Our next analysers meter samples and reagents from several bottles through one instrument channel.
We need a syringe pump module with a built-in multiport valve, about 1,500 a year.

1. Draw and deliver 2.5 ml in one full stroke, correct within 1%. Commanded increments must be 0.25 µl or finer, and a reversal may lose no more than 10 µl.
2. A full stroke must take 2.5 s or less.
3. Hold 6 bar. The drive must also be strong enough for a 5 ml syringe of the same stroke at that pressure.
4. Six tube ports, one joined to the syringe at a time, for our 1/4-28 UNF flat-bottom fittings. No passage narrower than 1 mm.
5. Liquids are water, ethanol and dilute bleach, at 10 to 45 °C. Nothing in the flow path may corrode.
6. The module stands upright. Air must wash out, and a leaking valve must not wet the electrics.
7. Users change the syringe from the front, without tools, with the module in place.
8. At most 50 mm wide, 140 mm high and 165 mm deep over everything except tubes and cable, and at most 1.8 kg.
9. Our frames fix these M3 threads, measured from the underside and the front mounting face:
   - front: four on 34.5 x 70 mm, the lower pair 11 mm up
   - each side: two, 7.5 and 119.5 mm up, 3 mm behind the face
   - top: two, 33 mm apart, 3 mm behind the face
   - underside: one on the centreline, 108 mm behind the face
10. Supply is 24 V DC, 3 A at most. Power and RS-232, RS-485 or CAN commands arrive on our cable's 15-way D-sub socket.

The designer's answer:

**What 2.5 ml asks of the drive**

A bore of 10.3 mm has an area of 83.3 mm², so 30 mm of stroke sweeps 2.50 ml. An increment of 0.25 µl is then 3 µm of travel, and the 10 µl allowed at a reversal is 0.12 mm. A 5 ml syringe of the same stroke has 167 mm² of piston. I design for 7 bar to leave a margin over the 6 bar asked, which makes the thrust 0.7 × 167 = 117 N.

A 60 mm stroke would halve the thrust, but it adds 30 mm to a drive frame that is already 83 mm high. With a 42 mm valve motor above it, the module would be 155 mm high, and the limit is 140.

**Two motors in 140 mm of height**

The syringe hangs under the valve, so air rises towards the outlet. The valve motor lies behind the valve, above the plunger drive. A plunger motor in line with its screw would add its own 47 mm and take the height past 160 mm. It stands behind the screw instead, joined by a 1:1 toothed belt on 50 mm centres. The body comes out at 45 x 127 x 115 mm.

A rack would save the screw, but a 12 mm pinion moves 38 mm a turn and would need some 12,600 steps a turn. A single-start screw of 2 mm lead, on a 200-step motor driven in quarter steps, moves 2.5 µm a step. A 4 mm lead would move 5 µm. At 15 mm/s the screw turns at 450 rev/min.

At a thread friction of 0.15, 117 N takes about 117 × 0.87 = 102 N mm. I count on half the motor's 500 N mm holding torque.

**Where a reversal loses liquid**

The thread has 0.09 mm of play. The bushes have 0.02 mm on the rods, which lets the arm swing 2 × 0.02 / 32.3 × 46 = 0.06 mm at the syringe, and the plunger pin adds 0.02 mm. With a single nut that makes 0.17 mm, or 14 µl, which fails. An acetal second nut, pushed off the bronze lead nut by a 30 N spring, takes out the thread's share and leaves 0.08 mm. The pin's seat in the arm has another 0.05 mm, enough to fail at 11 µl. Tightened by hand to 200 N mm, the thumbscrew holds it with about 0.15 × 250 = 38 N of friction, against 18 N in drawing.

The screw stands on a 625 bearing, which takes the delivery thrust. A disc spring over the upper 624 bearing holds the screw down with 24 to 32 N. Drawing with the 2.5 ml syringe pulls up with at most 0.1 × 83 = 8 N of suction, about 10 N of piston friction and 7 N of bush friction. These 25 N need a full vacuum, so in normal drawing the screw stays down.

**Carrying a load 46 mm off the screw**

The syringe axis is 13 mm in front of the mounting face and the screw is 33 mm behind it. The moment is 117 × 46 = 5,400 N mm. Two 6 mm hardened rods take it through four bushes whose centres are 22.3 mm apart, so each bush carries about 120 N, or 2 MPa on 6 x 10 mm. The carriage is 32.3 mm high to give the bushes that spacing.

The arm passes through a slot in the front plate. A thumbscrew joins it to the plunger, whose button floats 0.2 mm each way along the pin, so front-to-back misalignment does not load the piston sideways.

**One port out of six**

A PTFE plug turning in a bore needs few pieces, but it seals by interference and PTFE creeps. I choose two flat polished faces under a spring, which follows wear. A quartz glass rotor carries one groove from the centre to one of six holes in a quartz glass stator. Four disc springs press it with about 140 N on 62 mm², or 2.3 MPa.

Turning takes 0.2 × 140 × 3.2 = 90 N mm, so the second stepper drives the valve directly. That depends on a small sealing face. The tube ports slope at 30°, but their passages run on at 40° and reach the stator at 3.3 mm radius. Drilled on at 30° they would arrive at 5.3 mm, and the larger face would need about 270 N mm against 210 usable. The 0.2 is for a plastic on glass: clean quartz on quartz can reach 0.9, or 400 N mm. The rotor must therefore be of filled PTFE or the like, its creep to be tested. The shaft's 5 mm pad would sink into it at 140 / 19.6 = 7 MPa, and must be wider.

**Keeping metal out of the liquid**

The head is PVDF and its seven port seals are FFKM. The barrel is borosilicate glass and the piston is PTFE. The syringe's stainless cap gives a strong 1/4-28 thread, and a PTFE insert lines it from the bore to the port floor. An FKM O-ring behind the insert's bead keeps the glass sealed when the PTFE shrinks in the cold.

Seepage past the rotor falls into a room in the valve housing and leaves by a slot in front of the plate.

**Making 1,500 a year**

Front plate, base, shelf, post, carriage, arm and valve mounts are milled from 6061 aluminium and anodised. Their bearing and rod seats would need machining even on castings, and 1,500 sets a year are few for dies. Pockets and closed slots have rounded corners for the cutter. These pieces hold about 150 cm³, so steel would add some 0.75 kg and break the mass limit.

The cover is 1.2 mm steel, laser-cut and bent. A U 45 mm wide and over 100 mm deep would close round the brake's punch, so two halves lap at the rear. The valve head is turned, drilled and tapped, because a section up to 15.5 mm thick would sink and void in a mould. Screw, nuts, cap, stem and shafts are turned. The glass faces are ground and polished.

Motors, bearings, rods, bushes, belt, pulleys, disc springs, O-rings, optical sensors and connectors are bought. Two circuit boards stand at the rear, 35 mm apart, joined by a pin header.

**Order of assembly**

1. The screw goes through both nuts of the carriage, with their spring held down. Lower bearing, rods, carriage and post go on the base.
2. The disc spring and shims are gauged, then the shelf closes the frame.
3. The motor slides 4.5 mm forward for the belt and back to tension it. Home sensor, front plate and arm follow.
4. The valve drive is screwed to the plate, then boards and cover go on.
5. Valve and syringe are built apart. Two screws fix the valve, and the thumbscrew joins the plunger.

**Check against the brief**

1. *Volume:* nominal 2.50 ml. The bore must hold well inside ±0.05 mm, which alone is 1%; to be tested by weighing. The commanded increment is 2.5 µm × 83.3 = 0.21 µl, met. Reversal is 0.08 mm, or 6.7 µl, worked from the clearances; to be tested.
2. *Time:* 2.0 s at 15 mm/s, plus ramps. The motor's torque at 450 rev/min is to be tested.
3. *Pressure:* 7 bar over the whole rotor land lifts with 51 N against 140 N. Sealing is to be tested. Thrust for 5 ml is met on torque: of 250 N mm, the thread takes 102, and 4 × 120 × 0.1 = 48 N of bush friction takes about 42 more. The nuts' 30 N preload adds about 33, which makes 177.
4. *Ports:* thread and bore met, with six 1/4-28 UNF ports and a narrowest drilled passage of 1.2 mm. Turning from port to port is not assured with a quartz rotor.
5. *Liquids:* met for the flow path. Seepage touches a 303 stainless housing, which bleach can pit, so it must be of titanium instead. The seal asked for below must close round the rotor, to keep bleach off the steel shaft, pins and springs behind it. Temperature is to be tested.
6. *Air and leaks:* air clearance is to be tested, since 0.3 mm, or 25 µl, stays above the piston. The drain opens in front of the plate, but no seal closes the way back along the valve shaft, so keeping a leak off the electrics is not met. The housing needs a shaft seal; it and its friction, for which 210 − 90 = 120 N mm are left, are to be tested. The drain is also only 0.5 mm above the syringe cap, so a leak wets the cap; a spout must lead it clear of the cap and the arm's slot.
7. *Syringe change:* met, with about 11 turns of the thumbscrew and 6 of the syringe. The instrument must first lower the arm 16 mm, and the user open the shield asked for below.
8. *Size:* 45 x 127 x 147.5 mm over thumbscrew and jack posts, met without the shield, whose fit within the limits is to be checked. Mass is about 1.6 kg of the 1.8 allowed, to be weighed with the shield.
9. *Mounting:* met. Front screws may enter only 5.5 mm before they meet the frame behind.
10. *Supply:* about 24 W, or 1 A, to be measured. The D-sub plug is met; the boards are drawn bare, so the command interface is still to be designed and tested.

Two weak spots remain. There is no relief valve: against a blocked port, 250 N mm makes up to 290 N, or 35 bar in the 2.5 ml syringe, and the full holding torque twice that, so firmware must limit the current and stop at a stall. But a stall comes after the pressure, and a bursting barrel throws glass and bleach forward. A clear shield that opens by hand must cover the syringe, within the 17.5 mm of depth left. A 5 ml syringe drawing hard can also overcome the disc spring and lift the screw by up to 0.12 mm; before one is fitted, that spring and the one between the nuts must be stronger.

**Stuck ports, wet boards, bare glass**

The model that follows still lacks the new rotor with its wider pad, the seal, the shield, the drain's spout, the titanium housing and the command interface. Its release waits for all six.

design.py (build123d, millimetres) builds the pieces and their assembly, and ends with product, the parts list, where each made piece names the folder of its shop programs. Its other words: bodies: what moves as one, the first standing still; joins: how the copies of a body hold; joints: a tree, each at 0 in the pose drawn; after: joints that move first; holds_by: the pair that keeps a setting, or hand, or load; flexible: thin and springy; stops: copies that meet at the end of a range; couples: gears, screws, belts and cables; cables: drawn only; order: each copy with the way it comes from, and how far; show: about six seconds of the product at work; stands: false if it is held, hung or bolted down; mounted: what a wall, door or bench holds; comes_out: pulls right out; yearly: how many are made in a year; spec: the ratings, loads, sizes and flows of such a product. Part 1 of 2:

FILE: design.py
"""OEM syringe pump: 30 mm stroke, 2.5 ml syringe, six-port rotary valve."""
import math

from build123d import *


# Threads: pitch and clearance hole by diameter
UNF, UNC = 6.35, 2.845  # 1/4-28 UNF; 4-40 UNC, the lock screws of a D-sub
PITCH = {2: 0.4, 2.5: 0.45, 3: 0.5, 4: 0.7, UNF: 0.907, UNC: 0.635}
CLEAR = {2: 2.2, 2.5: 2.7, 3: 3.2}
RUN_OUT = 1  # drilled below the thread of a blind hole
BREAK = 0.3  # chamfer on turned edges and at the mouths of seats
TIGHT, PIN_TIGHT = 0.01, 0.02  # seats of bearings (N7), and of rods and pins, are so much under size
JOURNAL = 0.005  # bearing journals (k5) are so much over size
CBORE = 6  # for an M3 cap screw
CSK, CSK_HEAD, CSK_HOLE = 5.5, 4.7, 3.7  # ISO 7046 M2.5: the countersink that takes its head flush, the head, the hole in the cover

# Body and front plate
WIDTH, DEPTH, HEIGHT = 45, 115, 127
SHEET = 1.2
INSIDE = WIDTH / 2 - SHEET
PLATE, CHANNEL = 5.5, 38
BLOCK_W = CHANNEL - 0.05  # base, shelf and valve mount slip into the channel
CHEEK, CHEEK_Z, SEAM_R, SEAM_GAP = 15.5, (12.6, 75), 4.8, 0.2
EAR, EAR_Z = 12, 85
PLATE_CHAMFER = 0.6
SLOT_W, SLOT_Z, SLOT_R = 10.4, (2, 57.2), 1.6
FRONT_HOLES = [(x, z) for x in (-17.25, 17.25) for z in (11, 81)]  # M3 on 34.5 x 70
EDGE_HOLE_Y, EDGE_THREAD = 3, 4
SIDE_HOLES_Z, TOP_HOLES_X = (7.5, 119.5), (-16.5, 16.5)  # M3, 112 and 33 apart
FOOT_HOLE_Y = DEPTH - 7  # M3 from below
COVER_SCREWS = [(9, 4), (9.5, 121)]  # y, z
FRAME_SCREWS = [(10, 9.5), (10, 80)]  # y, z, under the cover
SIDE_THREAD = 6.5

# Cover
BEND_R = 1
NOTCH_Y, NOTCH_Z, WINDOW_R, NOTCH_CHAMFER = (36.7, 71.5), 89.4, 4, 2
WINDOW_Y, WINDOW_Z = (64, 100), (24, 61.4)
KEY_HOLE, KEY_HOLE_Y = 3.6, 18
GREASE_HOLE, GREASE_AT = (5.6, 4.4, 1.8), (27.5, 68.6)
ACCESS_HOLE, PEG_SLOT = 8, (5.2, 3.3)
LAP_END = -10  # the U is too deep for the brake, so its halves lap at the rear
LAP_SCREWS = [(-14, 7), (-14, 116)]  # x, z; the lower one goes into the base

# Motors: NEMA 17
MOTOR, MOTOR_R, STATOR_R, MOTOR_PITCH, PILOT, MOTOR_SHAFT, MOTOR_FLAT = 42, 5, 7, 31, 22, 5, 2
FRONT_CAP, REAR_CAP, MOTOR_THREAD = 7.5, 9, 4.5
MOTOR_HOLES = [(x * MOTOR_PITCH / 2, y * MOTOR_PITCH / 2) for x in (-1, 1) for y in (-1, 1)]
PLUNGER_MOTOR_L, PLUNGER_SHAFT_L, VALVE_MOTOR_L, VALVE_SHAFT_L = 47, 13.5, 41.5, 16  # the shafts are ordered to length
SOCKET = (16, 6, 6)  # for the leads

# Plunger drive
STROKE, OVER_TOP, OVER_BOTTOM = 30, 0.2, 0.5
LEAD, SCREW_D, SCREW_ROOT, NUT_BORE, NUT_ROOT, FLANK, ROOT_W = 2, 8, 5.5, 6, 8.5, 15, 0.65
SCREW_Y, BELT_SPAN = 33, 50
MOTOR_Y = SCREW_Y + BELT_SPAN
MOTOR_SLIDE = (MOTOR_Y - 4.5, MOTOR_Y + 1.5)  # forward, to slip the belt over a flange; back, to tension it
BELT_PITCH, BELT_W, PULLEY_TEETH, PULLEY_OD, PULLEY_H, PULLEY_Z = 2, 6, 20, 12.22, 8, 0.5  # GT2; the pulleys are set flush with the shafts' ends
BASE_H, BASE_STEP, BASE_END, BELT_ROOM, BELT_ROOM_W = 14, 18, DEPTH - 2 * SHEET, 9, 22.4
MOTOR_WEB, POST_WEB, SHELF_WEB = 6, 5, 3  # under the screw heads
BASE_NOTCH, KEY_WAY = (14, 9.5), 3.2  # for the arm; for a key to the pulley
LOWER_BEARING, UPPER_BEARING, VALVE_BEARING = (5, 16, 5, 8.5), (4, 13, 5, 6.9), (8, 16, 5, 10.6)  # bore, outside, width, inner ring
LOWER_Z, UPPER_Z, LOWER_LIP, UPPER_LIP = 10, 76, 13, 10  # undersides of the screw's bearings; bores of the lips behind them
UPPER_SEAT = UPPER_BEARING[1] + 0.01  # H7: the upper ring slides
PRELOAD_OD, PRELOAD_ID, PRELOAD_T, PRELOAD_H = 12.8, 7.2, 0.25, 0.3  # a disc spring, 0.5 high when free, holds the screw down with 30 N; flat, it is the stop upward
UPPER_SHIM = (7, 13, 0.5)  # thinner rings are added at assembly, until the spring stands 0.02 to 0.12 short of flat
PULLEY_SEAT, COLLAR_D, COLLAR_H, THREAD_Z = 4.98, 7.4, 1, (19, 75)
COLLAR_Z = LOWER_Z + LOWER_BEARING[2]
SHELF_Z, SHELF_T = 77, 6
PRELOAD_Z = UPPER_Z + UPPER_BEARING[2]
UPPER_DEPTH = PRELOAD_Z + PRELOAD_H + UPPER_SHIM[2] - SHELF_Z
ROD_D, ROD_SEAT, ROD_L, ROD_X, ROD_Y = 5.98, 5.99, SHELF_Z + SHELF_T, 11, 15  # 6 f7, pressed in flush with the base's underside
BUSH_BORE, BUSH_D, BUSH_L = 6, 8, 10  # pressed into an H7 seat, then burnished to this bore
POST_Y, POST_T, POST_W, POST_SCREW_X, POST_THREAD = 54, 6, 35, 13, 6
POST_H, WIRE_AT, WIRE_HOLE, WIRE_MOUTH = SHELF_Z - BASE_H, (3, 68), 10, 12  # the home sensor's plug passes this hole
CARRIAGE_Z = BASE_H + STROKE + OVER_BOTTOM
CARRIAGE_H = SHELF_Z - OVER_TOP - CARRIAGE_Z
CARRIAGE_W, CARRIAGE_Y, GROOVE, GROOVE_DEPTH = 34, (6.5, 20.5), 9.5, 1
TAB_W, TAB_H, TAB_END, NUT_SEAT = 15, 12, 45, 11.2
TAB_RELIEF = 1.5  # under the tab, to clear the lower bearing
VANE_Y, VANE_T, VANE_X = 38, 1, 12.5
NUT_D, NUT_L, NUT_FLANGE, NUT_FLANGE_T, NUT_FLATS, NUT_SCREW_R = 11, 12, 23, 3.5, 14, 8.5
NUT_Z, NUT_MOUTH = CARRIAGE_Z + TAB_H, NUT_ROOT + 0.1

# A spring between lead nut and backlash nut holds them on opposite flanks with 30 N, and takes up their wear
COIL_D, COIL_WIRE, COIL_TURNS, COIL_FREE, COIL_L = 11, 1, 3, 16, 7
BACK_D, BACK_L, BACK_BORE, BACK_GAP, BACK_SLOT = 14, 13.5, 11.4, 0.5, (5, 3.5)  # the slot straddles the heads of the nut screws
BACK_Z = NUT_Z + NUT_FLANGE_T + BACK_GAP
FLANK_PLAY = 0.045  # each way
NUT_GROOVE_Z = (THREAD_Z[0] - NUT_Z - FLANK_PLAY) % LEAD - NUT_L + LEAD  # faces a crest of the screw
BACK_GROOVE_Z = (THREAD_Z[0] - BACK_Z + FLANK_PLAY) % LEAD - LEAD

# Sensors and their bracket
BRACKET_SCREWS_Z, PEGS_Z, PEG_D, PEG_L = (25, 56), (33.8, 44.7), 3, 10
PEG_DEPTH = POST_W / 2 + PEG_L - INSIDE + 0.3  # the pegs guide the bracket, and end 0.3 short of the cover so that it slides off
BRACKET_Y, BRACKET_Z = (32, 58), (20, 62, 66)
SENSOR_EARS, SENSOR_FORK, SENSOR_GAP, SENSOR_PITCH = (16, 10, 2), (5, 10, 7), (3, 5.5), 11
HOME_Z = NUT_Z - 1  # the vane cuts the beam 1 below the top of the stroke

# Arm and thumbscrew
SYRINGE_Y, PIN_Z = -13, 39.5
ARM_W, ARM_H, ARM_LEG_Y, ARM_TOP, ARM_R, ARM_CHAMFER = 9.4, 8, 0.5, 54.5, 3.4, 1
ARM_BACK = CARRIAGE_Y[0] + GROOVE_DEPTH
ARM_SCREW_Z, ARM_SCREW_Y, ARM_THREAD = 50.2, 4, 6
BUTTON_D, BUTTON_T, BUTTON_H, BUTTON_HOLE, FLOAT = 8, 6, 8.5, 5, 0.2
ARM_NOSE = SYRINGE_Y + BUTTON_T / 2 + FLOAT
THUMB_D, THUMB_L, THUMB_KNURL, THUMB_HEX, THUMB_HEX_DEPTH = 9.5, 11.5, 8.5, 4, 4
THUMB_NECK, THUMB_FLUTES = 8.8, (28, 0.3)  # count, depth
THUMB_SEAT, THUMB_M, THUMB_THREAD, THUMB_RELIEF = 4, 4, 8, (3, 1.8)  # the pin bears so deep in the arm, and spares the thread
THUMB_PIN, THUMB_PIN_L = BUTTON_HOLE - 0.02, THUMB_SEAT + BUTTON_T + 2 * FLOAT
THUMB_SEAT_D, THUMB_TAP = THUMB_PIN + 0.05, THUMB_SEAT + THUMB_THREAD + 1.2

# Valve: each piece's z points to the front, from its back face
VALVE_Z, VALVE_D, VALVE_FLAT = 106, 40, 16
SPIGOT, SPIGOT_ROOM = 22, 22.3  # the front plate alone centres the valve; seat and mount leave room
SEAT_D, SEAT_T, HOUSING_T, FLANGE_T, HEAD_T, RING_T = 39.5, 3.5, 5, 8.5, 15.5, 2
HEAD_Y = -SEAT_T - HOUSING_T
BOSS_D, FACE_D, SLOPE, RIM_R, SCALLOP, RING_GAP = 33, 20, 30, 1, 6, 0.1
RING_FLAT, RING_MOUTH = 15, 18
SCREW_R, SCREW_ANGLE = 17.5, 36
SCREW_X, SCREW_V = SCREW_R * math.cos(math.radians(SCREW_ANGLE)), SCREW_R * math.sin(math.radians(SCREW_ANGLE))
BRIGHT_SCREWS, BLACK_SCREWS = [(SCREW_X, SCREW_V), (-SCREW_X, -SCREW_V)], [(-SCREW_X, SCREW_V), (SCREW_X, -SCREW_V)]
SEAT_SCREWS, SEAT_CSK, SEAT_THREAD = [(-15, 0), (15, 0)], 6.8, 6
PORTS, PORT_R, PORT_DEPTH, PORT_THREAD, PORT_DRILL, PASSAGE = 6, 13, 6.5, 5.1, 5.5, 1.2  # 1/4-28 UNF, flat floor
PORT_MOUTH, COMMON_PASSAGE = 7, 1.5
COMMON_DEPTH, COMMON_THREAD = 8, 6.6  # 1/4-28 UNF for the syringe: full thread to 5.2, where the stud's ends at 4.6
PORT_H = HEAD_T - (PORT_R - FACE_D / 2) * math.tan(math.radians(SLOPE))
COMMON_H = HEAD_Y - SYRINGE_Y

# Inside of the valve
STATOR_SIZE, STATOR_T, STATOR_PLAY, RECESS_R = (14, 12), 2.5, 0.05, 3.55
STATOR_CUT, STATOR_CORNER = (14.6, 12.6), 6  # its four flats are ground to size; the corners stay as cut, clear of the head's
REGISTER_D, RECESS = 19.95, 1.5  # a rim on the head's back holds the stator and centres the head in the housing
PORT_RING, GLAND_D, GLAND_H = (1.5, 0.6), 2.7, 0.48  # O-rings, squeezed by a fifth
PASSAGE_SLOPE = 40  # steeper than the ports, for a small sealing face
FLOOR_R, FLOOR_H = PORT_R - PORT_DEPTH * math.sin(math.radians(SLOPE)), PORT_H - PORT_DEPTH * math.cos(math.radians(SLOPE))
PASSAGE_R = FLOOR_R - (FLOOR_H - GLAND_H) * math.tan(math.radians(PASSAGE_SLOPE))
PASSAGE_L = (FLOOR_H - GLAND_H) / math.cos(math.radians(PASSAGE_SLOPE)) + PASSAGE / 2
ROTOR_D, ROTOR_T, LAND_D, LAND_H, GROOVE_W, GROOVE_H = 16.8, 3.8, 9.6, 0.3, 1.2, 1.2  # only the raised land, 62 mm2, bears on the stator
WEEP_ROOM, DRAIN_W = (20, 4), 6  # what seeps past the land falls into this room, and out below
HOUSING_BORE, HOUSING_LIP, SPIGOT_D, SPIGOT_L = 17.2, 13, SPIGOT - 0.05, 14
PIN_R, PIN_L, PIN_PLAY, PIN_DEPTH = 5.5, 5, 0.1, 2
PINS = [(2.5, PIN_R), (2, -PIN_R)]  # diameter, y: unequal, so that the rotor goes on one way only
SHAFT_HEAD_T, SHAFT_D, PAD_D, PAD_H = 3, 7.97, 5, 0.3  # the rotor tilts on the pad into full contact
TANG_W, TANG_L, TANG_X, TANG_LEAD = 3, 5.5, 1, 0.5  # off centre, so that the valve couples one way only
SPRINGS, SPRING_OD, SPRING_ID, SPRING_T, SPRING_H = 4, 16, 8.2, 0.4, 0.55  # DIN 2093 C16, 0.9 high when free: 140 N, 2.3 MPa on the land
SHIM = (8, 10, 0.5)  # keeps the springs off the bearing's outer ring
FACE_Y = HEAD_Y + STATOR_T
SPRING_Y = FACE_Y + ROTOR_T + PAD_H + SHAFT_HEAD_T
BEARING_Y = SPRING_Y + SPRINGS * SPRING_H + SHIM[2]

# Valve drive
ADAPTER_Y, VALVE_MOTOR_Y, MOUNT_R, ADAPTER_CBORE, PILOT_BORE = 17, 38, 3, 5, 22.05
ADAPTER_T, MOUNT_T = VALVE_MOTOR_Y - ADAPTER_Y, ADAPTER_Y - PLATE
COUPLING_D, COUPLING_Y, SET_SCREW_Y, TANG_END, TANG_SLOT = 12, (12, 35), 25.5, 17, (3.1, 5.5)  # the shaft tilts in its bearing to follow the motor
INDEX_D, INDEX_T, INDEX_Y, INDEX_R, INDEX_SLOT, HOME_SLOT = 20.5, 1, 30, 8.2, 2, 3
SENSOR_R, SENSOR_POCKET, SENSOR_WINDOW = 14.2, (18, 13, 2.5), (6.4, 12.4, 2.5)

# Syringe
BORE, BARREL_D, BARREL_Z = 10.3, 15, 44.9  # 2.5 ml in 30 of stroke
BARREL_END, BARREL_END_L = 14.8, 4.5  # ground, to leave a glue line in the cap
CAP_D, CAP_H, CAP_WEB, CAP_KNURL, CAP_GAP = 16.5, 7, 1.5, 5.5, 0.5
CAP_FLUTES = (56, 0.15)  # count, depth
CAP_TOP = VALVE_Z - VALVE_FLAT - CAP_GAP
CAP_Z = CAP_TOP - CAP_H
NOSE_D, NOSE_T = 5.1, 1  # the insert's end is swaged warm over the stud, whose steel presses it on the port's floor with 10 MPa
CAP_STUD, CAP_THREAD, CAP_RELIEF, CAP_BORE = CAP_GAP + COMMON_DEPTH - NOSE_T, 5.5, (NOSE_D, 1.4), 3.2  # 1/4-28 UNF
INSERT_FLANGE, INSERT_FLANGE_D, BEAD, GRIP, STALK_D = 1.5, 14.8, (0.5, 1.5), 0.08, CAP_BORE - 0.05
CAP_RING, CAP_GROOVE, CAP_RING_H = (8.5, 1), (8.7, 1.4), 2.7  # an O-ring behind the bead seals when the PTFE shrinks, squeezed by a fifth
BARREL_L = CAP_TOP - CAP_WEB - INSERT_FLANGE - BARREL_Z
INSERT_L = CAP_GAP + CAP_H + COMMON_DEPTH
PISTON_H, PISTON_ROOT, PISTON_GROOVES, PISTON_GROOVE_W, DEAD_GAP = 7.4, 9.6, (2, 4.4), 1, 0.3  # the lips stay in the glass down to the lower stop
PISTON_Z = CAP_Z - DEAD_GAP - PISTON_H
PISTON_BORE, PISTON_DEPTH, PISTON_MOUTH, SKIRT_H = 8.4, 6, 7.4, 1  # a thin cup, its skirt swaged warm behind the stem's head
SKIRT_LEAD, SKIRT_R = 18, 0.2  # a cone with rounded edges leads the O-ring into the skirt, 9.05 wide before it is swaged (ISO 3601-2)
SKIRT_FLARE = 2 * SKIRT_H * math.tan(math.radians(SKIRT_LEAD))
STEM_HEAD, PISTON_RING, O_RING_H, O_GROOVE = 8.2, (6.5, 1), 3.7, (6.8, 1.4)  # an O-ring presses the middle lip on the glass
STEM_D, STEM_Z = 5, PIN_Z - ARM_H / 2
STEM_L = PISTON_Z + PISTON_DEPTH - STEM_Z
TICKS, TICK_W, TICK_DEPTH, TICK_ANGLE = 25, 0.2, 0.06, 245

# Boards: x runs from the rear edge, y up
BOARD_T, BOARD_GAP, BOARD_Y, BOARD_Z, BOARD_W, BOARD_H = 1.6, 35, 113.4, 63, 30, 63.8
LOBE_W, LOBE_H, LAP_ROOM, POST_HOLE, STANDOFF_AT = 63.4, 13.5, 1.4, (BOARD_Y - POST_Y, 4.5), (6, 46)
BOARD_HOLES = [POST_HOLE, STANDOFF_AT]
SENSOR_SOCKETS, MOTOR_SOCKETS, HEADER_H = [(50, 5), (39.5, 5)], [(38, 5), (49.5, 5)], 6
STACKER_AT, STACKER_PINS, STACKER_PITCH = (15, 59), 10, 2.54
STRIP_W, SOCKET_H, PIN_SQUARE, PIN_ENTERS = 2.5, 8.5, 0.64, 6  # the stacker plugs into a socket on the controller
PLUG_V, PLUG_PITCH, PLUG_LOCK, PLUG_BODY, PLUG_CUTOUT = 21, 33.3, 4.94, (39.2, 12.5, 10), (11.4, 27.4, 2)  # DA-15
PLUG_X, PLUG_Z = (BOARD_GAP - PLUG_BODY[1]) / 2, BOARD_Z + PLUG_V

UP = (Align.CENTER, Align.CENTER, Align.MIN)
DOWN = (Align.CENTER, Align.CENTER, Align.MAX)


def outline(*corners):
    """A face through corners (x, y), or (x, y, radius) where they are round."""
    with BuildSketch(mode=Mode.PRIVATE) as face:
        Polygon(*[c[:2] for c in corners], align=None)
        for c in corners:
            if len(c) == 3:
                fillet(face.vertices().sort_by_distance((*c[:2], 0))[0], c[2])
    return face.sketch


def rectangle(xs, ys, radius=None):
    corners = [(xs[0], ys[0]), (xs[1], ys[0]), (xs[1], ys[1]), (xs[0], ys[1])]
    return outline(*[(*c, radius) if radius else c for c in corners])


def mirrored(*half):
    """An outline from its right half."""
    return outline(*half, *[(-c[0], *c[1:]) for c in half[::-1]])


def turned(*profile):
    """Revolves (diameter, z) points about z."""
    with BuildPart(mode=Mode.PRIVATE) as body:
        with BuildSketch(Plane.XZ):
            Polygon(*[(d / 2, z) for d, z in profile], align=None)
        revolve(axis=Axis.Z)
    return body.part


def facing(point, normal):
    return Location(Plane(point, z_dir=normal))


def tapped(d, depth):
    """A blind thread at each current location."""
    Hole(d / 2, depth)
    Hole((d - PITCH[d]) / 2, depth + RUN_OUT)


def lead_in(d):
    """Breaks the mouth of a seat at each current location."""
    CounterSinkHole(d / 2, d / 2 + BREAK, 2 * BREAK, 90)


def knurl(d, count, depth, z0, z1):
    """Straight vee grooves round the current part."""
    with BuildSketch(Plane.XY.offset(z0), mode=Mode.PRIVATE) as grooves:
        with PolarLocations(d / 2, count):
            Rectangle(depth * math.sqrt(2), depth * math.sqrt(2), rotation=45)
    extrude(grooves.sketch, z1 - z0, mode=Mode.SUBTRACT)


def side_threads(y, z):
    with Locations(*[facing((s * BLOCK_W / 2, y, z), (s, 0, 0)) for s in (-1, 1)]):
        tapped(2.5, SIDE_THREAD)


def seam(gap=0):
    """The line between front plate and cover, in y and z, from the floor up."""
    low, high = CHEEK_Z[0] - gap, CHEEK_Z[1] + gap
    return [(PLATE + gap, low, SEAM_R - gap), (CHEEK + gap, low, SEAM_R + gap), (CHEEK + gap, high, SEAM_R + gap), (PLATE + gap, high, SEAM_R - gap)]


def arm_slot():
    return rectangle((-SLOT_W / 2, SLOT_W / 2), SLOT_Z, SLOT_R)


def make_front_plate():
    with BuildPart() as plate:
        with BuildSketch(Plane.YZ):
            add(outline((0, 0), (CHEEK, 0), (CHEEK, EAR_Z), (EAR, EAR_Z), (EAR, HEIGHT), (0, HEIGHT)))
        extrude(amount=WIDTH / 2, both=True)
        chamfer(plate.edges().filter_by(Axis.Z).group_by(Axis.Y)[0], PLATE_CHAMFER)
        with BuildSketch():
            add(rectangle((-CHANNEL / 2, CHANNEL / 2), (PLATE, CHEEK)))
        extrude(amount=HEIGHT, mode=Mode.SUBTRACT)
        with BuildSketch(Plane.YZ.offset(INSIDE), Plane.YZ.offset(-WIDTH / 2)):  # rebates for the cover
            add(outline((PLATE, 0), (2 * CHEEK, 0), (2 * CHEEK, HEIGHT), (PLATE, HEIGHT), *seam()[::-1]))
        extrude(amount=SHEET, dir=(1, 0, 0), mode=Mode.SUBTRACT)
        with BuildSketch(Plane.XZ):
            add(arm_slot())
            with Locations((0, VALVE_Z)):
                Circle(SPIGOT / 2)
            with Locations(*FRONT_HOLES, *[(x, VALVE_Z + v) for x, v in BRIGHT_SCREWS]):
                Circle(3 / 2)
            with Locations(*[(x, VALVE_Z + v) for x, v in SEAT_SCREWS]):
                Circle(CLEAR[3] / 2)
        extrude(amount=-PLATE, mode=Mode.SUBTRACT)
        for s in (-1, 1):
            with Locations(*[facing((s * WIDTH / 2, EDGE_HOLE_Y, z), (s, 0, 0)) for z in SIDE_HOLES_Z]):
                tapped(3, EDGE_THREAD)
            with Locations(*[facing((s * INSIDE, y, z), (s, 0, 0)) for y, z in COVER_SCREWS]):
                CounterSinkHole(CLEAR[2.5] / 2, CSK_HOLE / 2, 3, 90)
            with Locations(*[facing((s * INSIDE, y, z), (s, 0, 0)) for y, z in FRAME_SCREWS]):
                CounterSinkHole(CLEAR[2.5] / 2, CSK / 2, 3, 90)
        with Locations(*[(x, EDGE_HOLE_Y, HEIGHT) for x in TOP_HOLES_X]):
            tapped(3, EDGE_THREAD)
    return plate.part


def cover_corner(right):
    """The centre of a half's bend."""
    return (INSIDE - BEND_R, DEPTH - SHEET - BEND_R) if right else (BEND_R - INSIDE, DEPTH - 2 * SHEET - BEND_R)


def cover_side(right):
    """One side wall in y and z, up to the bend."""
    front, back, c = PLATE + SEAM_GAP, cover_corner(right)[1], NOTCH_CHAMFER
    y0, y1 = NOTCH_Y
    with BuildSketch(mode=Mode.PRIVATE) as side:
        add(outline((front, 0), (back, 0), (back, HEIGHT), (y1 + c, HEIGHT), (y1, HEIGHT - c), (y1, NOTCH_Z, WINDOW_R),
                    (y0, NOTCH_Z, WINDOW_R), (y0, HEIGHT - c), (y0 - c, HEIGHT), (front, HEIGHT), *seam(SEAM_GAP)[::-1]))
        add(rectangle(WINDOW_Y, WINDOW_Z, WINDOW_R), mode=Mode.SUBTRACT)
        with Locations(*[(KEY_HOLE_Y, z) for z in SIDE_HOLES_Z]):
            Circle(KEY_HOLE / 2, mode=Mode.SUBTRACT)
        with Locations(*COVER_SCREWS):
            Circle(CSK_HOLE / 2, mode=Mode.SUBTRACT)
        with Locations(GREASE_AT):
            RectangleRounded(*GREASE_HOLE, mode=Mode.SUBTRACT)
        if right:
            with Locations(*[(POST_Y, z) for z in BRACKET_SCREWS_Z]):
                Circle(ACCESS_HOLE / 2, mode=Mode.SUBTRACT)
            with Locations(*[(POST_Y, z) for z in PEGS_Z]):
                SlotOverall(*PEG_SLOT, mode=Mode.SUBTRACT)
    return side.sketch


def cover_back(right):
    """A half's rear wall in x and z, up to the bend."""
    with BuildSketch(mode=Mode.PRIVATE) as back:
        add(rectangle((-INSIDE, INSIDE - BEND_R) if right else (BEND_R - INSIDE, LAP_END), (0, HEIGHT)))
        with Locations(*LAP_SCREWS):
            Circle(CLEAR[2.5] / 2, mode=Mode.SUBTRACT)
        if right:
            with Locations((PLUG_X, PLUG_Z)):
                RectangleRounded(*PLUG_CUTOUT, mode=Mode.SUBTRACT)
                with GridLocations(0, PLUG_PITCH, 1, 2):
                    Circle(CLEAR[3] / 2, mode=Mode.SUBTRACT)
    return back.sketch


def cover_half(right):
    s, (x, y) = 1 if right else -1, cover_corner(right)
    with BuildPart() as cover:
        extrude(Plane.YZ.offset(s * INSIDE) * cover_side(right), SHEET, dir=(s, 0, 0))
        extrude(Plane.XZ.offset(-y - BEND_R) * cover_back(right), SHEET, dir=(0, 1, 0))
        with BuildSketch():  # the bend
            with Locations((x, y)):
                Circle(BEND_R + SHEET)
                Circle(BEND_R, mode=Mode.SUBTRACT)
                Rectangle(WIDTH, WIDTH, align=(Align.MIN if right else Align.MAX, Align.MIN), mode=Mode.INTERSECT)
        extrude(amount=HEIGHT)
        with Locations(*[facing((s * WIDTH / 2, y, z), (s, 0, 0)) for y, z in COVER_SCREWS]):
            CounterSinkHole(CSK_HOLE / 2, CSK / 2, SHEET, 90)
    return cover.part


def make_cover():
    return cover_half(True)


def make_left_cover():  # windows as on the right
    return cover_half(False)


def base_outline():
    w, end = BASE_NOTCH
    return mirrored((w / 2, end, 3.5), (w / 2, PLATE), (BLOCK_W / 2, PLATE), (BLOCK_W / 2, BASE_STEP - 2), (MOTOR / 2, BASE_STEP + 6), (MOTOR / 2, BASE_END, 5))


def belt_room(start=SCREW_Y):
    with BuildSketch(mode=Mode.PRIVATE) as room:
        with Locations((0, (start + MOTOR_SLIDE[1]) / 2)):
            SlotCenterToCenter(MOTOR_SLIDE[1] - start, BELT_ROOM_W, rotation=90)
    return room.sketch


def motor_slots(width):
    with BuildSketch(mode=Mode.PRIVATE) as slots:
        with Locations(*[(x, sum(MOTOR_SLIDE) / 2 + y) for x, y in MOTOR_HOLES]):
            SlotCenterToCenter(MOTOR_SLIDE[1] - MOTOR_SLIDE[0], width, rotation=90)
    return slots.sketch


def make_base():
    with BuildPart() as base:
        extrude(base_outline(), BASE_H, dir=(0, 0, 1))
        extrude(belt_room(), BELT_ROOM, mode=Mode.SUBTRACT)
        extrude(belt_room(MOTOR_SLIDE[0]), BASE_H, mode=Mode.SUBTRACT)
        extrude(motor_slots(CBORE + 0.4), BASE_H - MOTOR_WEB, mode=Mode.SUBTRACT)
        extrude(motor_slots(CLEAR[3] + 0.2), BASE_H, mode=Mode.SUBTRACT)
        with Locations((0, SCREW_Y, BASE_H)):
            CounterBoreHole(LOWER_LIP / 2, (LOWER_BEARING[1] - TIGHT) / 2, BASE_H - LOWER_Z)
            lead_in(LOWER_BEARING[1] - TIGHT)
        with Locations((-ROD_X, ROD_Y, BASE_H), (ROD_X, ROD_Y, BASE_H)):
            Hole((ROD_D - PIN_TIGHT) / 2)
            lead_in(ROD_D - PIN_TIGHT)
        with Locations(facing((LAP_SCREWS[0][0], BASE_END, LAP_SCREWS[0][1]), (0, 1, 0))):
            tapped(2.5, SIDE_THREAD)
        with Locations(*[facing((s * POST_SCREW_X, POST_Y, 0), (0, 0, -1)) for s in (-1, 1)]):
            CounterBoreHole(CLEAR[3] / 2, CBORE / 2, BASE_H - POST_WEB)
        with Locations(facing((0, FOOT_HOLE_Y, 0), (0, 0, -1))):
            tapped(3, POST_THREAD)
        with Locations(facing((MOTOR / 2, SCREW_Y, PULLEY_Z + PULLEY_H / 2), (1, 0, 0))):
            Hole(KEY_WAY / 2, MOTOR / 2)
        side_threads(*COVER_SCREWS[0])
        side_threads(*FRAME_SCREWS[0])
    return base.part


def shelf_outline():
    return mirrored((BLOCK_W / 2, PLATE), (BLOCK_W / 2, POST_Y + POST_T / 2 + 2, 3))


def make_shelf():
    with BuildPart() as shelf:
        extrude(shelf_outline(), SHELF_T, dir=(0, 0, 1))
        with Locations(facing((0, SCREW_Y, 0), (0, 0, -1))):
            CounterBoreHole(UPPER_LIP / 2, UPPER_SEAT / 2, UPPER_DEPTH)
            lead_in(UPPER_SEAT)
        with Locations(*[facing((s * ROD_X, ROD_Y, 0), (0, 0, -1)) for s in (-1, 1)]):
            Hole(ROD_SEAT / 2)
            lead_in(ROD_SEAT)
        with Locations(*[(s * POST_SCREW_X, POST_Y, SHELF_T) for s in (-1, 1)]):
            CounterBoreHole(CLEAR[3] / 2, CBORE / 2, SHELF_T - SHELF_WEB)
        side_threads(FRAME_SCREWS[1][0], FRAME_SCREWS[1][1] - SHELF_Z)
    return shelf.part


def make_post():
    with BuildPart() as post:
        Box(POST_W, POST_T, POST_H, align=UP)
        with Locations(*[facing((s * POST_SCREW_X, 0, z), (0, 0, n)) for s in (-1, 1) for z, n in ((0, -1), (POST_H, 1))]):
            tapped(3, POST_THREAD)
        with Locations(*[facing((POST_W / 2, 0, z - BASE_H), (1, 0, 0)) for z in BRACKET_SCREWS_Z]):
            tapped(3, POST_THREAD)
        with Locations(*[facing((POST_W / 2, 0, z - BASE_H), (1, 0, 0)) for z in PEGS_Z]):
            Hole((PEG_D - PIN_TIGHT) / 2, PEG_DEPTH + RUN_OUT)
        with Locations(*[facing((s * POST_W / 2, 0, BOARD_Z + POST_HOLE[1] - BASE_H), (s, 0, 0)) for s in (-1, 1)]):
            tapped(3, POST_THREAD)
        with Locations(*[facing((WIRE_AT[0], s * POST_T / 2, WIRE_AT[1] - BASE_H), (0, s, 0)) for s in (-1, 1)]):
            CounterSinkHole(WIRE_HOLE / 2, WIRE_MOUTH / 2, POST_T, 90)
    return post.part


def bracket_blank():
    """In y and z of the pump."""
    waist, knee = POST_Y - 4, HOME_Z - 10
    with BuildSketch(mode=Mode.PRIVATE) as blank:
        add(outline((waist, BRACKET_Z[0], 2), (BRACKET_Y[1], BRACKET_Z[0], 2), (BRACKET_Y[1], BRACKET_Z[1], 2), (waist - 2, BRACKET_Z[1]),
                    (waist - 6, BRACKET_Z[2], 2), (BRACKET_Y[0], BRACKET_Z[2], 2), (BRACKET_Y[0], knee, 2), (waist, knee, 2)))
        with Locations(*[(POST_Y, z) for z in BRACKET_SCREWS_Z + PEGS_Z]):
            SlotCenterToCenter(2, CLEAR[3] + 0.2, rotation=90, mode=Mode.SUBTRACT)  # to set the home point
        with Locations((VANE_Y, HOME_Z)), GridLocations(0, SENSOR_PITCH, 1, 2):
            Circle(CLEAR[2] / 2, mode=Mode.SUBTRACT)
    return blank.sketch


def make_sensor_bracket():
    with BuildPart() as bracket:
        extrude(bracket_blank(), SHEET, dir=(0, 0, 1))
    return bracket.part


def carriage_outline(tab=True):
    w, t, (front, back) = CARRIAGE_W / 2, TAB_W / 2, CARRIAGE_Y
    if not tab:
        return mirrored((w, front, 2), (w, back, 2))
    y0, y1 = VANE_Y - VANE_T / 2, VANE_Y + VANE_T / 2
    return outline((w, front, 2), (w, back, 2), (t, back, 2.5), (t, y0, 2.5), (VANE_X, y0), (VANE_X, y1), (t, y1, 2.5),
                   (t, TAB_END, 3), (-t, TAB_END, 3), (-t, back, 2.5), (-w, back, 2), (-w, front, 2))


def make_carriage():
    with BuildPart() as carriage:
        extrude(carriage_outline(), TAB_H, dir=(0, 0, 1))
        extrude(carriage_outline(tab=False), CARRIAGE_H, dir=(0, 0, 1))
        with BuildSketch():  # groove for the arm
            add(rectangle((-GROOVE / 2, GROOVE / 2), (0, ARM_BACK)))
        extrude(amount=CARRIAGE_H, mode=Mode.SUBTRACT)
        with BuildSketch():
            add(rectangle((-CARRIAGE_W, CARRIAGE_W), (CARRIAGE_Y[1], TAB_END)))
        extrude(amount=TAB_RELIEF, mode=Mode.SUBTRACT)
        with Locations(*[facing((s * ROD_X, ROD_Y, z), (0, 0, n)) for s in (-1, 1) for z, n in ((0, -1), (CARRIAGE_H, 1))]):
            Hole(BUSH_D / 2)
            lead_in(BUSH_D)
        with Locations((0, SCREW_Y)):
            Hole(NUT_SEAT / 2)
            with GridLocations(0, 2 * NUT_SCREW_R, 1, 2):
                Hole(3 / 2)
        with Locations(facing((0, ARM_BACK, ARM_SCREW_Z - CARRIAGE_Z), (0, -1, 0))):
            tapped(3, ARM_THREAD)
    return carriage.part


def arm_outline():
    """In y and z, about the thumbscrew's height."""
    h, top = ARM_H / 2, ARM_TOP - PIN_Z
    return outline((ARM_NOSE, -h), (ARM_BACK, -h), (ARM_BACK, top), (ARM_LEG_Y, top), (ARM_LEG_Y, h, ARM_R), (ARM_NOSE, h))


def make_arm():
    with BuildPart() as arm:
        extrude(Plane.YZ * arm_outline(), ARM_W / 2, both=True)
        chamfer(arm.edges().filter_by(Axis.Z).group_by(Axis.Y)[0], ARM_CHAMFER)
        with Locations(facing((0, ARM_LEG_Y, ARM_SCREW_Z - PIN_Z), (0, -1, 0))):
            CounterBoreHole(CLEAR[3] / 2, CBORE / 2, ARM_SCREW_Y - ARM_LEG_Y, ARM_BACK)
        with Locations(facing((0, ARM_NOSE, 0), (0, -1, 0))):
            Hole(THUMB_SEAT_D / 2, THUMB_SEAT)
            tapped(THUMB_M, THUMB_TAP)
    return arm.part


def lead_screw_profile():
    low, high, (z0, z1) = LOWER_BEARING[0] + JOURNAL, UPPER_BEARING[0] + JOURNAL, THREAD_Z
    taper, top, collar = (SCREW_D - SCREW_ROOT) / 2, UPPER_Z + UPPER_BEARING[2], COLLAR_Z + COLLAR_H
    return [(PULLEY_SEAT - 0.6, PULLEY_Z), (PULLEY_SEAT, PULLEY_Z + 0.3), (PULLEY_SEAT, BELT_ROOM), (low, BELT_ROOM + 0.5), (low, COLLAR_Z),
            (COLLAR_D, COLLAR_Z), (COLLAR_D, collar), (SCREW_ROOT, collar), (SCREW_ROOT, z0), (SCREW_D, z0 + taper), (SCREW_D, z1 - taper),
            (SCREW_ROOT, z1), (SCREW_ROOT, UPPER_Z), (high, UPPER_Z), (high, top - 0.3), (high - 0.6, top)]


def trapezoid_groove(root, crest, start, turns):
    """Cuts the thread into the current part; on +x its middle lies at z = start, and every lead above."""
    mouth = crest + math.copysign(0.2, crest - root)
    wide = ROOT_W / 2 + abs(mouth - root) / 2 * math.tan(math.radians(FLANK))
    with BuildPart(mode=Mode.PRIVATE) as turn:
        with BuildSketch(Plane.XZ):
            Polygon((root / 2, -ROOT_W / 2), (mouth / 2, -wide), (mouth / 2, wide), (root / 2, ROOT_W / 2), align=None)
        sweep(path=Edge.make_helix(LEAD, LEAD, root / 2), is_frenet=True)
    for k in range(turns):
        add(Pos(0, 0, start + k * LEAD) * turn.part, mode=Mode.SUBTRACT)


def nut_bore(low, high):
    """The core hole of the current nut, countersunk at both ends of its thread."""
    with Locations(facing((0, 0, low), (0, 0, -1)), (0, 0, high)):
        CounterSinkHole(NUT_BORE / 2, NUT_MOUTH / 2, high - low, 90)


def make_lead_screw():
    profile, (z0, z1) = lead_screw_profile(), THREAD_Z
    with BuildPart() as screw:
        add(turned((0, PULLEY_Z), *profile, (0, profile[-1][1])))
        trapezoid_groove(SCREW_ROOT + 0.02, SCREW_D, z0 - LEAD / 2, (z1 - z0) // LEAD + 2)
        with Locations((MOTOR_FLAT, 0, 0)):  # flat for the pulley's set screw
            Box(2, SCREW_D, PULLEY_H, align=(Align.MIN, Align.CENTER, Align.MIN), mode=Mode.SUBTRACT)
    return screw.part


def make_lead_nut():
    with BuildPart() as nut:
        Cylinder(NUT_FLANGE / 2, NUT_FLANGE_T, align=UP)
        Box(NUT_FLATS, NUT_FLANGE, NUT_FLANGE_T, align=UP, mode=Mode.INTERSECT)
        Cylinder(NUT_D / 2, NUT_L - NUT_FLANGE_T, align=DOWN)
        nut_bore(NUT_FLANGE_T - NUT_L, NUT_FLANGE_T)
        trapezoid_groove(NUT_ROOT, NUT_BORE, NUT_GROOVE_Z, NUT_L // LEAD + 2)
        with GridLocations(0, 2 * NUT_SCREW_R, 1, 2):
            Hole(CLEAR[3] / 2)
    return nut.part


def make_backlash_nut():
    with BuildPart() as nut:
        Cylinder(BACK_D / 2, BACK_L, align=UP)
        Cylinder(BACK_BORE / 2, COIL_L - BACK_GAP, align=UP, mode=Mode.SUBTRACT)
        nut_bore(COIL_L - BACK_GAP, BACK_L)
        trapezoid_groove(NUT_ROOT, NUT_BORE, BACK_GROOVE_Z, int(BACK_L / LEAD) + 2)
        Box(BACK_SLOT[0], BACK_D, BACK_SLOT[1], align=UP, mode=Mode.SUBTRACT)
    return nut.part


def make_nut_spring():
    return tube(COIL_D - 2 * COIL_WIRE, COIL_D, COIL_L)


def thumbscrew_head():
    knurled = THUMB_PIN_L + THUMB_L - THUMB_KNURL
    return [(THUMB_NECK - 2 * BREAK, THUMB_PIN_L), (THUMB_NECK, THUMB_PIN_L + BREAK), (THUMB_NECK, knurled - BREAK), (THUMB_D, knurled)]


def make_thumbscrew():
    d, (neck, relief), pin = THUMB_D, THUMB_RELIEF, THUMB_PIN_L
    with BuildPart() as screw:  # z = 0 at the shoulder that seats in the arm
        add(turned((0, -THUMB_THREAD), (neck, -THUMB_THREAD), (THUMB_M, 0.5 - THUMB_THREAD), (THUMB_M, -relief), (neck, -relief), (neck, 0),
                   (THUMB_PIN - 0.3, 0), (THUMB_PIN, 0.3), (THUMB_PIN, pin), *thumbscrew_head(), (d, pin + THUMB_L - 0.4),
                   (d - 0.8, pin + THUMB_L), (0, pin + THUMB_L)))
        with BuildSketch(Plane.XY.offset(pin + THUMB_L)):
            RegularPolygon(THUMB_HEX / 2, 6, major_radius=False)
        extrude(amount=-THUMB_HEX_DEPTH, mode=Mode.SUBTRACT)
        knurl(d, *THUMB_FLUTES, pin + THUMB_L - THUMB_KNURL - BREAK, pin + THUMB_L)
        with Locations((0, 0, pin + THUMB_L)):
            Hole(THUMB_HEX / 2 - 0.01, THUMB_HEX_DEPTH + 1)
    return screw.part


def valve_outline(flat=VALVE_FLAT):
    """Round, with a flat over the syringe."""
    with BuildSketch(mode=Mode.PRIVATE) as face:
        Circle(VALVE_D / 2)
        add(rectangle((-VALVE_D, VALVE_D), (-VALVE_D, -flat)), mode=Mode.SUBTRACT)
    return face.sketch


def boss_outline(gap=0):
    with BuildSketch(mode=Mode.PRIVATE) as face:
        Circle(BOSS_D / 2 + gap)
        with Locations(*BRIGHT_SCREWS, *BLACK_SCREWS):
            Circle(SCALLOP / 2 - gap, mode=Mode.SUBTRACT)
    return face.sketch


def stator_seat():
    """Oblong: every way that the stator fits it, its holes meet the passages."""
    return rectangle(*[(-size / 2 - STATOR_PLAY, size / 2 + STATOR_PLAY) for size in STATOR_SIZE], RECESS_R)


def passages():
    return [(0, 0)] + [(p.position.X, p.position.Y) for p in PolarLocations(PASSAGE_R, PORTS).local_locations]


def port_mouths():
    return [Rot(0, 0, k * 360 / PORTS) * Location((PORT_R, 0, PORT_H), (0, SLOPE, 0)) for k in range(PORTS)]


def passage_mouths():
    """Just above the floor of each port."""
    return [Rot(0, 0, k * 360 / PORTS) * Location((FLOOR_R, 0, FLOOR_H), (0, PASSAGE_SLOPE, 0)) * Pos(0, 0, BREAK) for k in range(PORTS)]


def valve_screw_holes(black):
    with Locations(*BRIGHT_SCREWS):
        Hole(CLEAR[3] / 2)
    with Locations(*BLACK_SCREWS):
        Hole(black / 2)


def head_profile():
    rim = HEAD_T - (BOSS_D - FACE_D) / 2 * math.tan(math.radians(SLOPE))
    return [(FACE_D, HEAD_T), (BOSS_D, rim), (BOSS_D, FLANGE_T), (VALVE_D, FLANGE_T), (VALVE_D, 0)]


def make_valve_head():
    with BuildPart() as head:
        add(turned((0, HEAD_T), *head_profile(), (0, 0)))
        fillet(head.edges().filter_by(GeomType.CIRCLE).group_by(Axis.Z)[-2], RIM_R)
        extrude(valve_outline(), HEAD_T, dir=(0, 0, 1), mode=Mode.INTERSECT)
        with Locations(*[(x, y, FLANGE_T) for x, y in BRIGHT_SCREWS + BLACK_SCREWS]):
            Cylinder(SCALLOP / 2, HEAD_T, align=UP, mode=Mode.SUBTRACT)
        valve_screw_holes(CLEAR[2.5])
        Cylinder(REGISTER_D / 2, RECESS, align=DOWN)
        extrude(stator_seat(), RECESS, dir=(0, 0, -1), mode=Mode.SUBTRACT)
        with Locations(*passages()):
            Cylinder(GLAND_D / 2, GLAND_H, align=UP, mode=Mode.SUBTRACT)
        with Locations(*port_mouths()):
            CounterSinkHole(UNF / 2, PORT_MOUTH / 2, PORT_THREAD, 90)
            Hole(PORT_DRILL / 2, PORT_DEPTH)
        with Locations(*passage_mouths()):
            Hole(PASSAGE / 2, PASSAGE_L + BREAK)
        with Locations(facing((0, -VALVE_FLAT, COMMON_H), (0, -1, 0))):
            CounterSinkHole(UNF / 2, PORT_MOUTH / 2, COMMON_THREAD, 90)
            Hole(PORT_DRILL / 2, COMMON_DEPTH)
            Hole(COMMON_PASSAGE / 2, VALVE_FLAT + PASSAGE / 2)
        Cylinder(PASSAGE / 2, COMMON_H, align=UP, mode=Mode.SUBTRACT)
    return head.part


def ring_outline():
    with BuildSketch(mode=Mode.PRIVATE) as face:
        add(valve_outline(RING_FLAT))
        add(boss_outline(RING_GAP), mode=Mode.SUBTRACT)
        add(rectangle((-RING_MOUTH / 2, RING_MOUTH / 2), (-VALVE_D, 0)), mode=Mode.SUBTRACT)
    return face.sketch


def make_clamp_ring():
    with BuildPart() as ring:
        extrude(ring_outline(), RING_T, dir=(0, 0, 1))
        valve_screw_holes(CLEAR[2.5])
    return ring.part


def housing_bore():
    room, step, floor = WEEP_ROOM[0], HOUSING_T - WEEP_ROOM[1], -SEAT_T - BEARING_Y
    seat = floor - VALVE_BEARING[2]
    return [(room, HOUSING_T), (room, step), (HOUSING_BORE, step), (HOUSING_BORE, floor), (VALVE_BEARING[1] - TIGHT, floor),
            (VALVE_BEARING[1] - TIGHT, seat), (HOUSING_LIP, seat), (HOUSING_LIP, -SPIGOT_L)]


def housing_profile():
    return [(SPIGOT_D - 2 * BREAK, -SPIGOT_L), (SPIGOT_D, BREAK - SPIGOT_L), (SPIGOT_D, 0), (VALVE_D - 2 * BREAK, 0), (VALVE_D, BREAK), (VALVE_D, HOUSING_T)]


def make_valve_housing():
    with BuildPart() as housing:
        add(turned(*housing_profile(), *housing_bore()))
        extrude(valve_outline(), SPIGOT_L, both=True, mode=Mode.INTERSECT)
        with BuildSketch(Plane.XY.offset(HOUSING_T)):  # the drain
            add(rectangle((-DRAIN_W / 2, DRAIN_W / 2), (-VALVE_FLAT, 0)))
        extrude(amount=-WEEP_ROOM[1], mode=Mode.SUBTRACT)
        valve_screw_holes(2.5)
    return housing.part


def make_valve_seat():
    with BuildPart() as seat:
        Cylinder(SEAT_D / 2, SEAT_T, align=UP)
        with Locations((0, 0, SEAT_T)):
            CounterSinkHole(SPIGOT_ROOM / 2, SPIGOT_ROOM / 2 + BREAK, counter_sink_angle=90)
        with Locations(*BRIGHT_SCREWS):
            Hole(CLEAR[3] / 2)
        with Locations(*[(x, y, SEAT_T) for x, y in SEAT_SCREWS]):
            CounterSinkHole(CLEAR[3] / 2, SEAT_CSK / 2, counter_sink_angle=90)
    return seat.part


def make_stator():
    with BuildPart() as stator:
        with BuildSketch():
            RectangleRounded(*STATOR_CUT, STATOR_CORNER)
            Rectangle(*STATOR_SIZE, mode=Mode.INTERSECT)
        extrude(amount=STATOR_T)
        with Locations(*passages()):
            Hole(PASSAGE / 2)
    return stator.part


def make_rotor():
    with BuildPart() as rotor:
        Cylinder(ROTOR_D / 2, ROTOR_T - LAND_H, align=UP)
        Cylinder(LAND_D / 2, ROTOR_T, align=UP)
        with BuildSketch(Plane.XY.offset(ROTOR_T)):  # joins the middle to one port
            with Locations((PASSAGE_R / 2, 0)):
                SlotCenterToCenter(PASSAGE_R, GROOVE_W)
        extrude(amount=-GROOVE_H, mode=Mode.SUBTRACT)
        for d, y in PINS:
            with Locations((0, y)):
                Cylinder((d + PIN_PLAY) / 2, PIN_DEPTH, align=UP, mode=Mode.SUBTRACT)
    return rotor.part


def make_valve_shaft():
    end, top = SPRING_Y - TANG_END, SHAFT_HEAD_T
    with BuildPart() as shaft:  # z = 0 under the head
        add(turned((0, top + PAD_H), (PAD_D, top + PAD_H), (PAD_D, top), (ROTOR_D, top), (ROTOR_D, 0), (SHAFT_D, 0),
                   (SHAFT_D, end + TANG_LEAD), (SHAFT_D - 2 * TANG_LEAD, end), (0, end)))
        with BuildSketch(Plane.XZ):  # the flats of the tang, with a lead-in
            for s in (-1, 1):
                flat = TANG_X + s * TANG_W / 2
                add(outline((flat - s * TANG_LEAD, end), (flat, end + TANG_LEAD), (flat, end + TANG_L), (s * SHAFT_D, end + TANG_L), (s * SHAFT_D, end)))
        extrude(amount=SHAFT_D, both=True, mode=Mode.SUBTRACT)
        for d, y in PINS:
            with Locations((0, y, top)):
                Hole((d - PIN_TIGHT) / 2, top)
    return shaft.part


def index_slots():
    """One at each port; the wide one is home."""
    return [(270 + k * 360 / PORTS, INDEX_SLOT if k else HOME_SLOT) for k in range(PORTS)]


def make_coupling():
    length = COUPLING_Y[1] - COUPLING_Y[0]
    with BuildPart() as coupling:
        with BuildSketch(Plane.XY.offset(COUPLING_Y[1] - INDEX_Y - INDEX_T / 2)):
            Circle(INDEX_D / 2)
            for angle, width in index_slots():
                with PolarLocations(INDEX_R + 2, 1, angle):
                    SlotCenterToCenter(4, width, mode=Mode.SUBTRACT)
        extrude(amount=INDEX_T)
        Cylinder(COUPLING_D / 2, length, align=UP)
        Hole(MOTOR_SHAFT / 2)
        with Locations((TANG_X, 0, length)):
            Box(TANG_SLOT[0], COUPLING_D, TANG_SLOT[1], align=DOWN, mode=Mode.SUBTRACT)
        with Locations(facing((COUPLING_D / 2, 0, COUPLING_Y[1] - SET_SCREW_Y), (1, 0, 0))):
            Hole(3 / 2, COUPLING_D / 2)
    return coupling.part


def make_valve_mount():
    with BuildPart() as mount:
        with BuildSketch():
            RectangleRounded(BLOCK_W, MOTOR, MOUNT_R)
            Circle(SPIGOT_ROOM / 2, mode=Mode.SUBTRACT)
            with Locations(*SEAT_SCREWS, *BRIGHT_SCREWS):
                Circle(CLEAR[3] / 2, mode=Mode.SUBTRACT)
        extrude(amount=MOUNT_T)
        side_threads(COVER_SCREWS[1][1] - VALVE_Z, ADAPTER_Y - COVER_SCREWS[1][0])
    return mount.part


def make_motor_adapter():
    sensor = Plane((0, -SENSOR_R, VALVE_MOTOR_Y - INDEX_Y), x_dir=(1, 0, 0), z_dir=(0, -1, 0))
    with BuildPart() as adapter:
        with BuildSketch():
            RectangleRounded(MOTOR, MOTOR, MOTOR_R)
            Circle(PILOT_BORE / 2, mode=Mode.SUBTRACT)
        extrude(amount=ADAPTER_T)
        with Locations(*[(x, y, ADAPTER_T) for x, y in MOTOR_HOLES]):
            CounterBoreHole(CLEAR[3] / 2, CBORE / 2, ADAPTER_CBORE)
        with Locations(*[(x, y, ADAPTER_T) for x, y in SEAT_SCREWS]):
            tapped(3, SEAT_THREAD)
        with BuildSketch(sensor):
            RectangleRounded(*SENSOR_POCKET)
        extrude(amount=MOTOR / 2, mode=Mode.SUBTRACT)
        with BuildSketch(sensor):
            RectangleRounded(*SENSOR_WINDOW)
            with GridLocations(SENSOR_PITCH, 0, 2, 1):
                Circle(2 / 2)
        extrude(amount=-SENSOR_R / 2, mode=Mode.SUBTRACT)
    return adapter.part


def barrel_bore():
    return [(BORE + 2 * BREAK, 0), (BORE, BREAK), (BORE, BARREL_L - BREAK), (BORE + 2 * BREAK, BARREL_L)]

def make_barrel():
    zero, end = PISTON_Z + PISTON_H - BARREL_Z, BARREL_L - BARREL_END_L
    with BuildPart() as barrel:
        add(turned(*barrel_bore()[::-1], (BARREL_D, 0), (BARREL_D, end), (BARREL_END, end), (BARREL_END, BARREL_L)))
        for k in range(1, TICKS + 1):
            with BuildSketch(Plane(Location((0, 0, zero - k * STROKE / TICKS), (0, 0, TICK_ANGLE))) * Plane.XZ.location):
                with Locations((BARREL_D / 2, 0)):
                    Rectangle(2 * TICK_DEPTH, TICK_W)
            revolve(axis=Axis.Z, revolution_arc=14 if k % 5 else 28, mode=Mode.SUBTRACT)
        with Locations((0, 0, zero)), PolarLocations(BARREL_D / 2, 1, TICK_ANGLE):  # the line that the ticks stand on
            Box(TICK_DEPTH, TICK_W, STROKE, align=DOWN, mode=Mode.SUBTRACT)
    return barrel.part


def cap_profile():
    (neck, relief), top = CAP_RELIEF, CAP_H + CAP_THREAD
    return [(CAP_D, 0), (CAP_D, CAP_H - 0.3), (CAP_D - 0.6, CAP_H), (neck, CAP_H), (neck, CAP_H + relief), (UNF, CAP_H + relief), (UNF, top - 0.4),
            (neck, top), (neck, CAP_H + CAP_STUD)]


def make_syringe_cap():
    socket, floor = BARREL_D, CAP_H - CAP_WEB
    with BuildPart() as cap:
        add(turned(*cap_profile(), (CAP_BORE, CAP_H + CAP_STUD), (CAP_BORE, floor), (socket, floor), (socket, 0)))
        knurl(CAP_D, *CAP_FLUTES, CAP_H - CAP_KNURL, CAP_H)
    return cap.part


def insert_profile():
    """From the piston's side up to the stalk."""
    floor, (root, width) = CAP_H - CAP_WEB, CAP_GROOVE
    low, high = CAP_RING_H - width / 2, CAP_RING_H + width / 2
    return [(PASSAGE, 0), (BORE - 0.3, 0), (BORE + GRIP, BEAD[0]), (BORE + GRIP, BEAD[1]), (BORE, BEAD[1]), (BORE, low), (root, low), (root, high), (BORE, high),
            (BORE, floor - INSERT_FLANGE), (INSERT_FLANGE_D, floor - INSERT_FLANGE), (INSERT_FLANGE_D, floor), (STALK_D, floor)]


def make_cap_insert():  # its nose seals on the port's floor
    return turned(*insert_profile(), (STALK_D, INSERT_L - NOSE_T), (NOSE_D, INSERT_L - NOSE_T), (NOSE_D, INSERT_L), (PASSAGE, INSERT_L))


def piston_lips():
    lip = BORE + GRIP
    grooves = [p for z in PISTON_GROOVES for p in ((lip, z), (PISTON_ROOT, z), (PISTON_ROOT, z + PISTON_GROOVE_W), (lip, z + PISTON_GROOVE_W))]
    return [(lip, SKIRT_H), *grooves, (lip, PISTON_DEPTH), (lip - 0.4, PISTON_H), (0, PISTON_H), (0, PISTON_DEPTH), (PISTON_BORE, PISTON_DEPTH)]


def make_piston():
    with BuildPart() as piston:
        add(turned((PISTON_MOUTH + SKIRT_FLARE, 0), (PISTON_ROOT, 0), (PISTON_ROOT, SKIRT_H), *piston_lips(), (PISTON_BORE, SKIRT_H), (PISTON_MOUTH, SKIRT_H)))
        fillet(piston.edges().filter_by(GeomType.CIRCLE).group_by(Axis.Z)[0].sort_by(SortBy.RADIUS)[0], SKIRT_R)
    return piston.part


def stem_profile():
    head, foot, (root, width) = STEM_HEAD, STEM_L - PISTON_DEPTH + SKIRT_H, O_GROOVE
    groove = STEM_L - PISTON_DEPTH + O_RING_H - width / 2
    return [(BUTTON_D - 0.6, 0), (BUTTON_D, 0.3), (BUTTON_D, BUTTON_H), (STEM_D, BUTTON_H), (STEM_D, foot), (head, foot), (head, groove), (root, groove),
            (root, groove + width), (head, groove + width), (head, STEM_L - 1), (head - 0.8, STEM_L)]


def make_plunger_stem():
    with BuildPart() as stem:
        add(turned((0, 0), *stem_profile(), (0, STEM_L)))
        with GridLocations(0, BUTTON_T + BUTTON_D, 1, 2):
            Box(BUTTON_D, BUTTON_D, BUTTON_H, align=UP, mode=Mode.SUBTRACT)
        with Locations(facing((0, 0, PIN_Z - STEM_Z), (0, 1, 0))):
            Hole(BUTTON_HOLE / 2)
    return stem.part
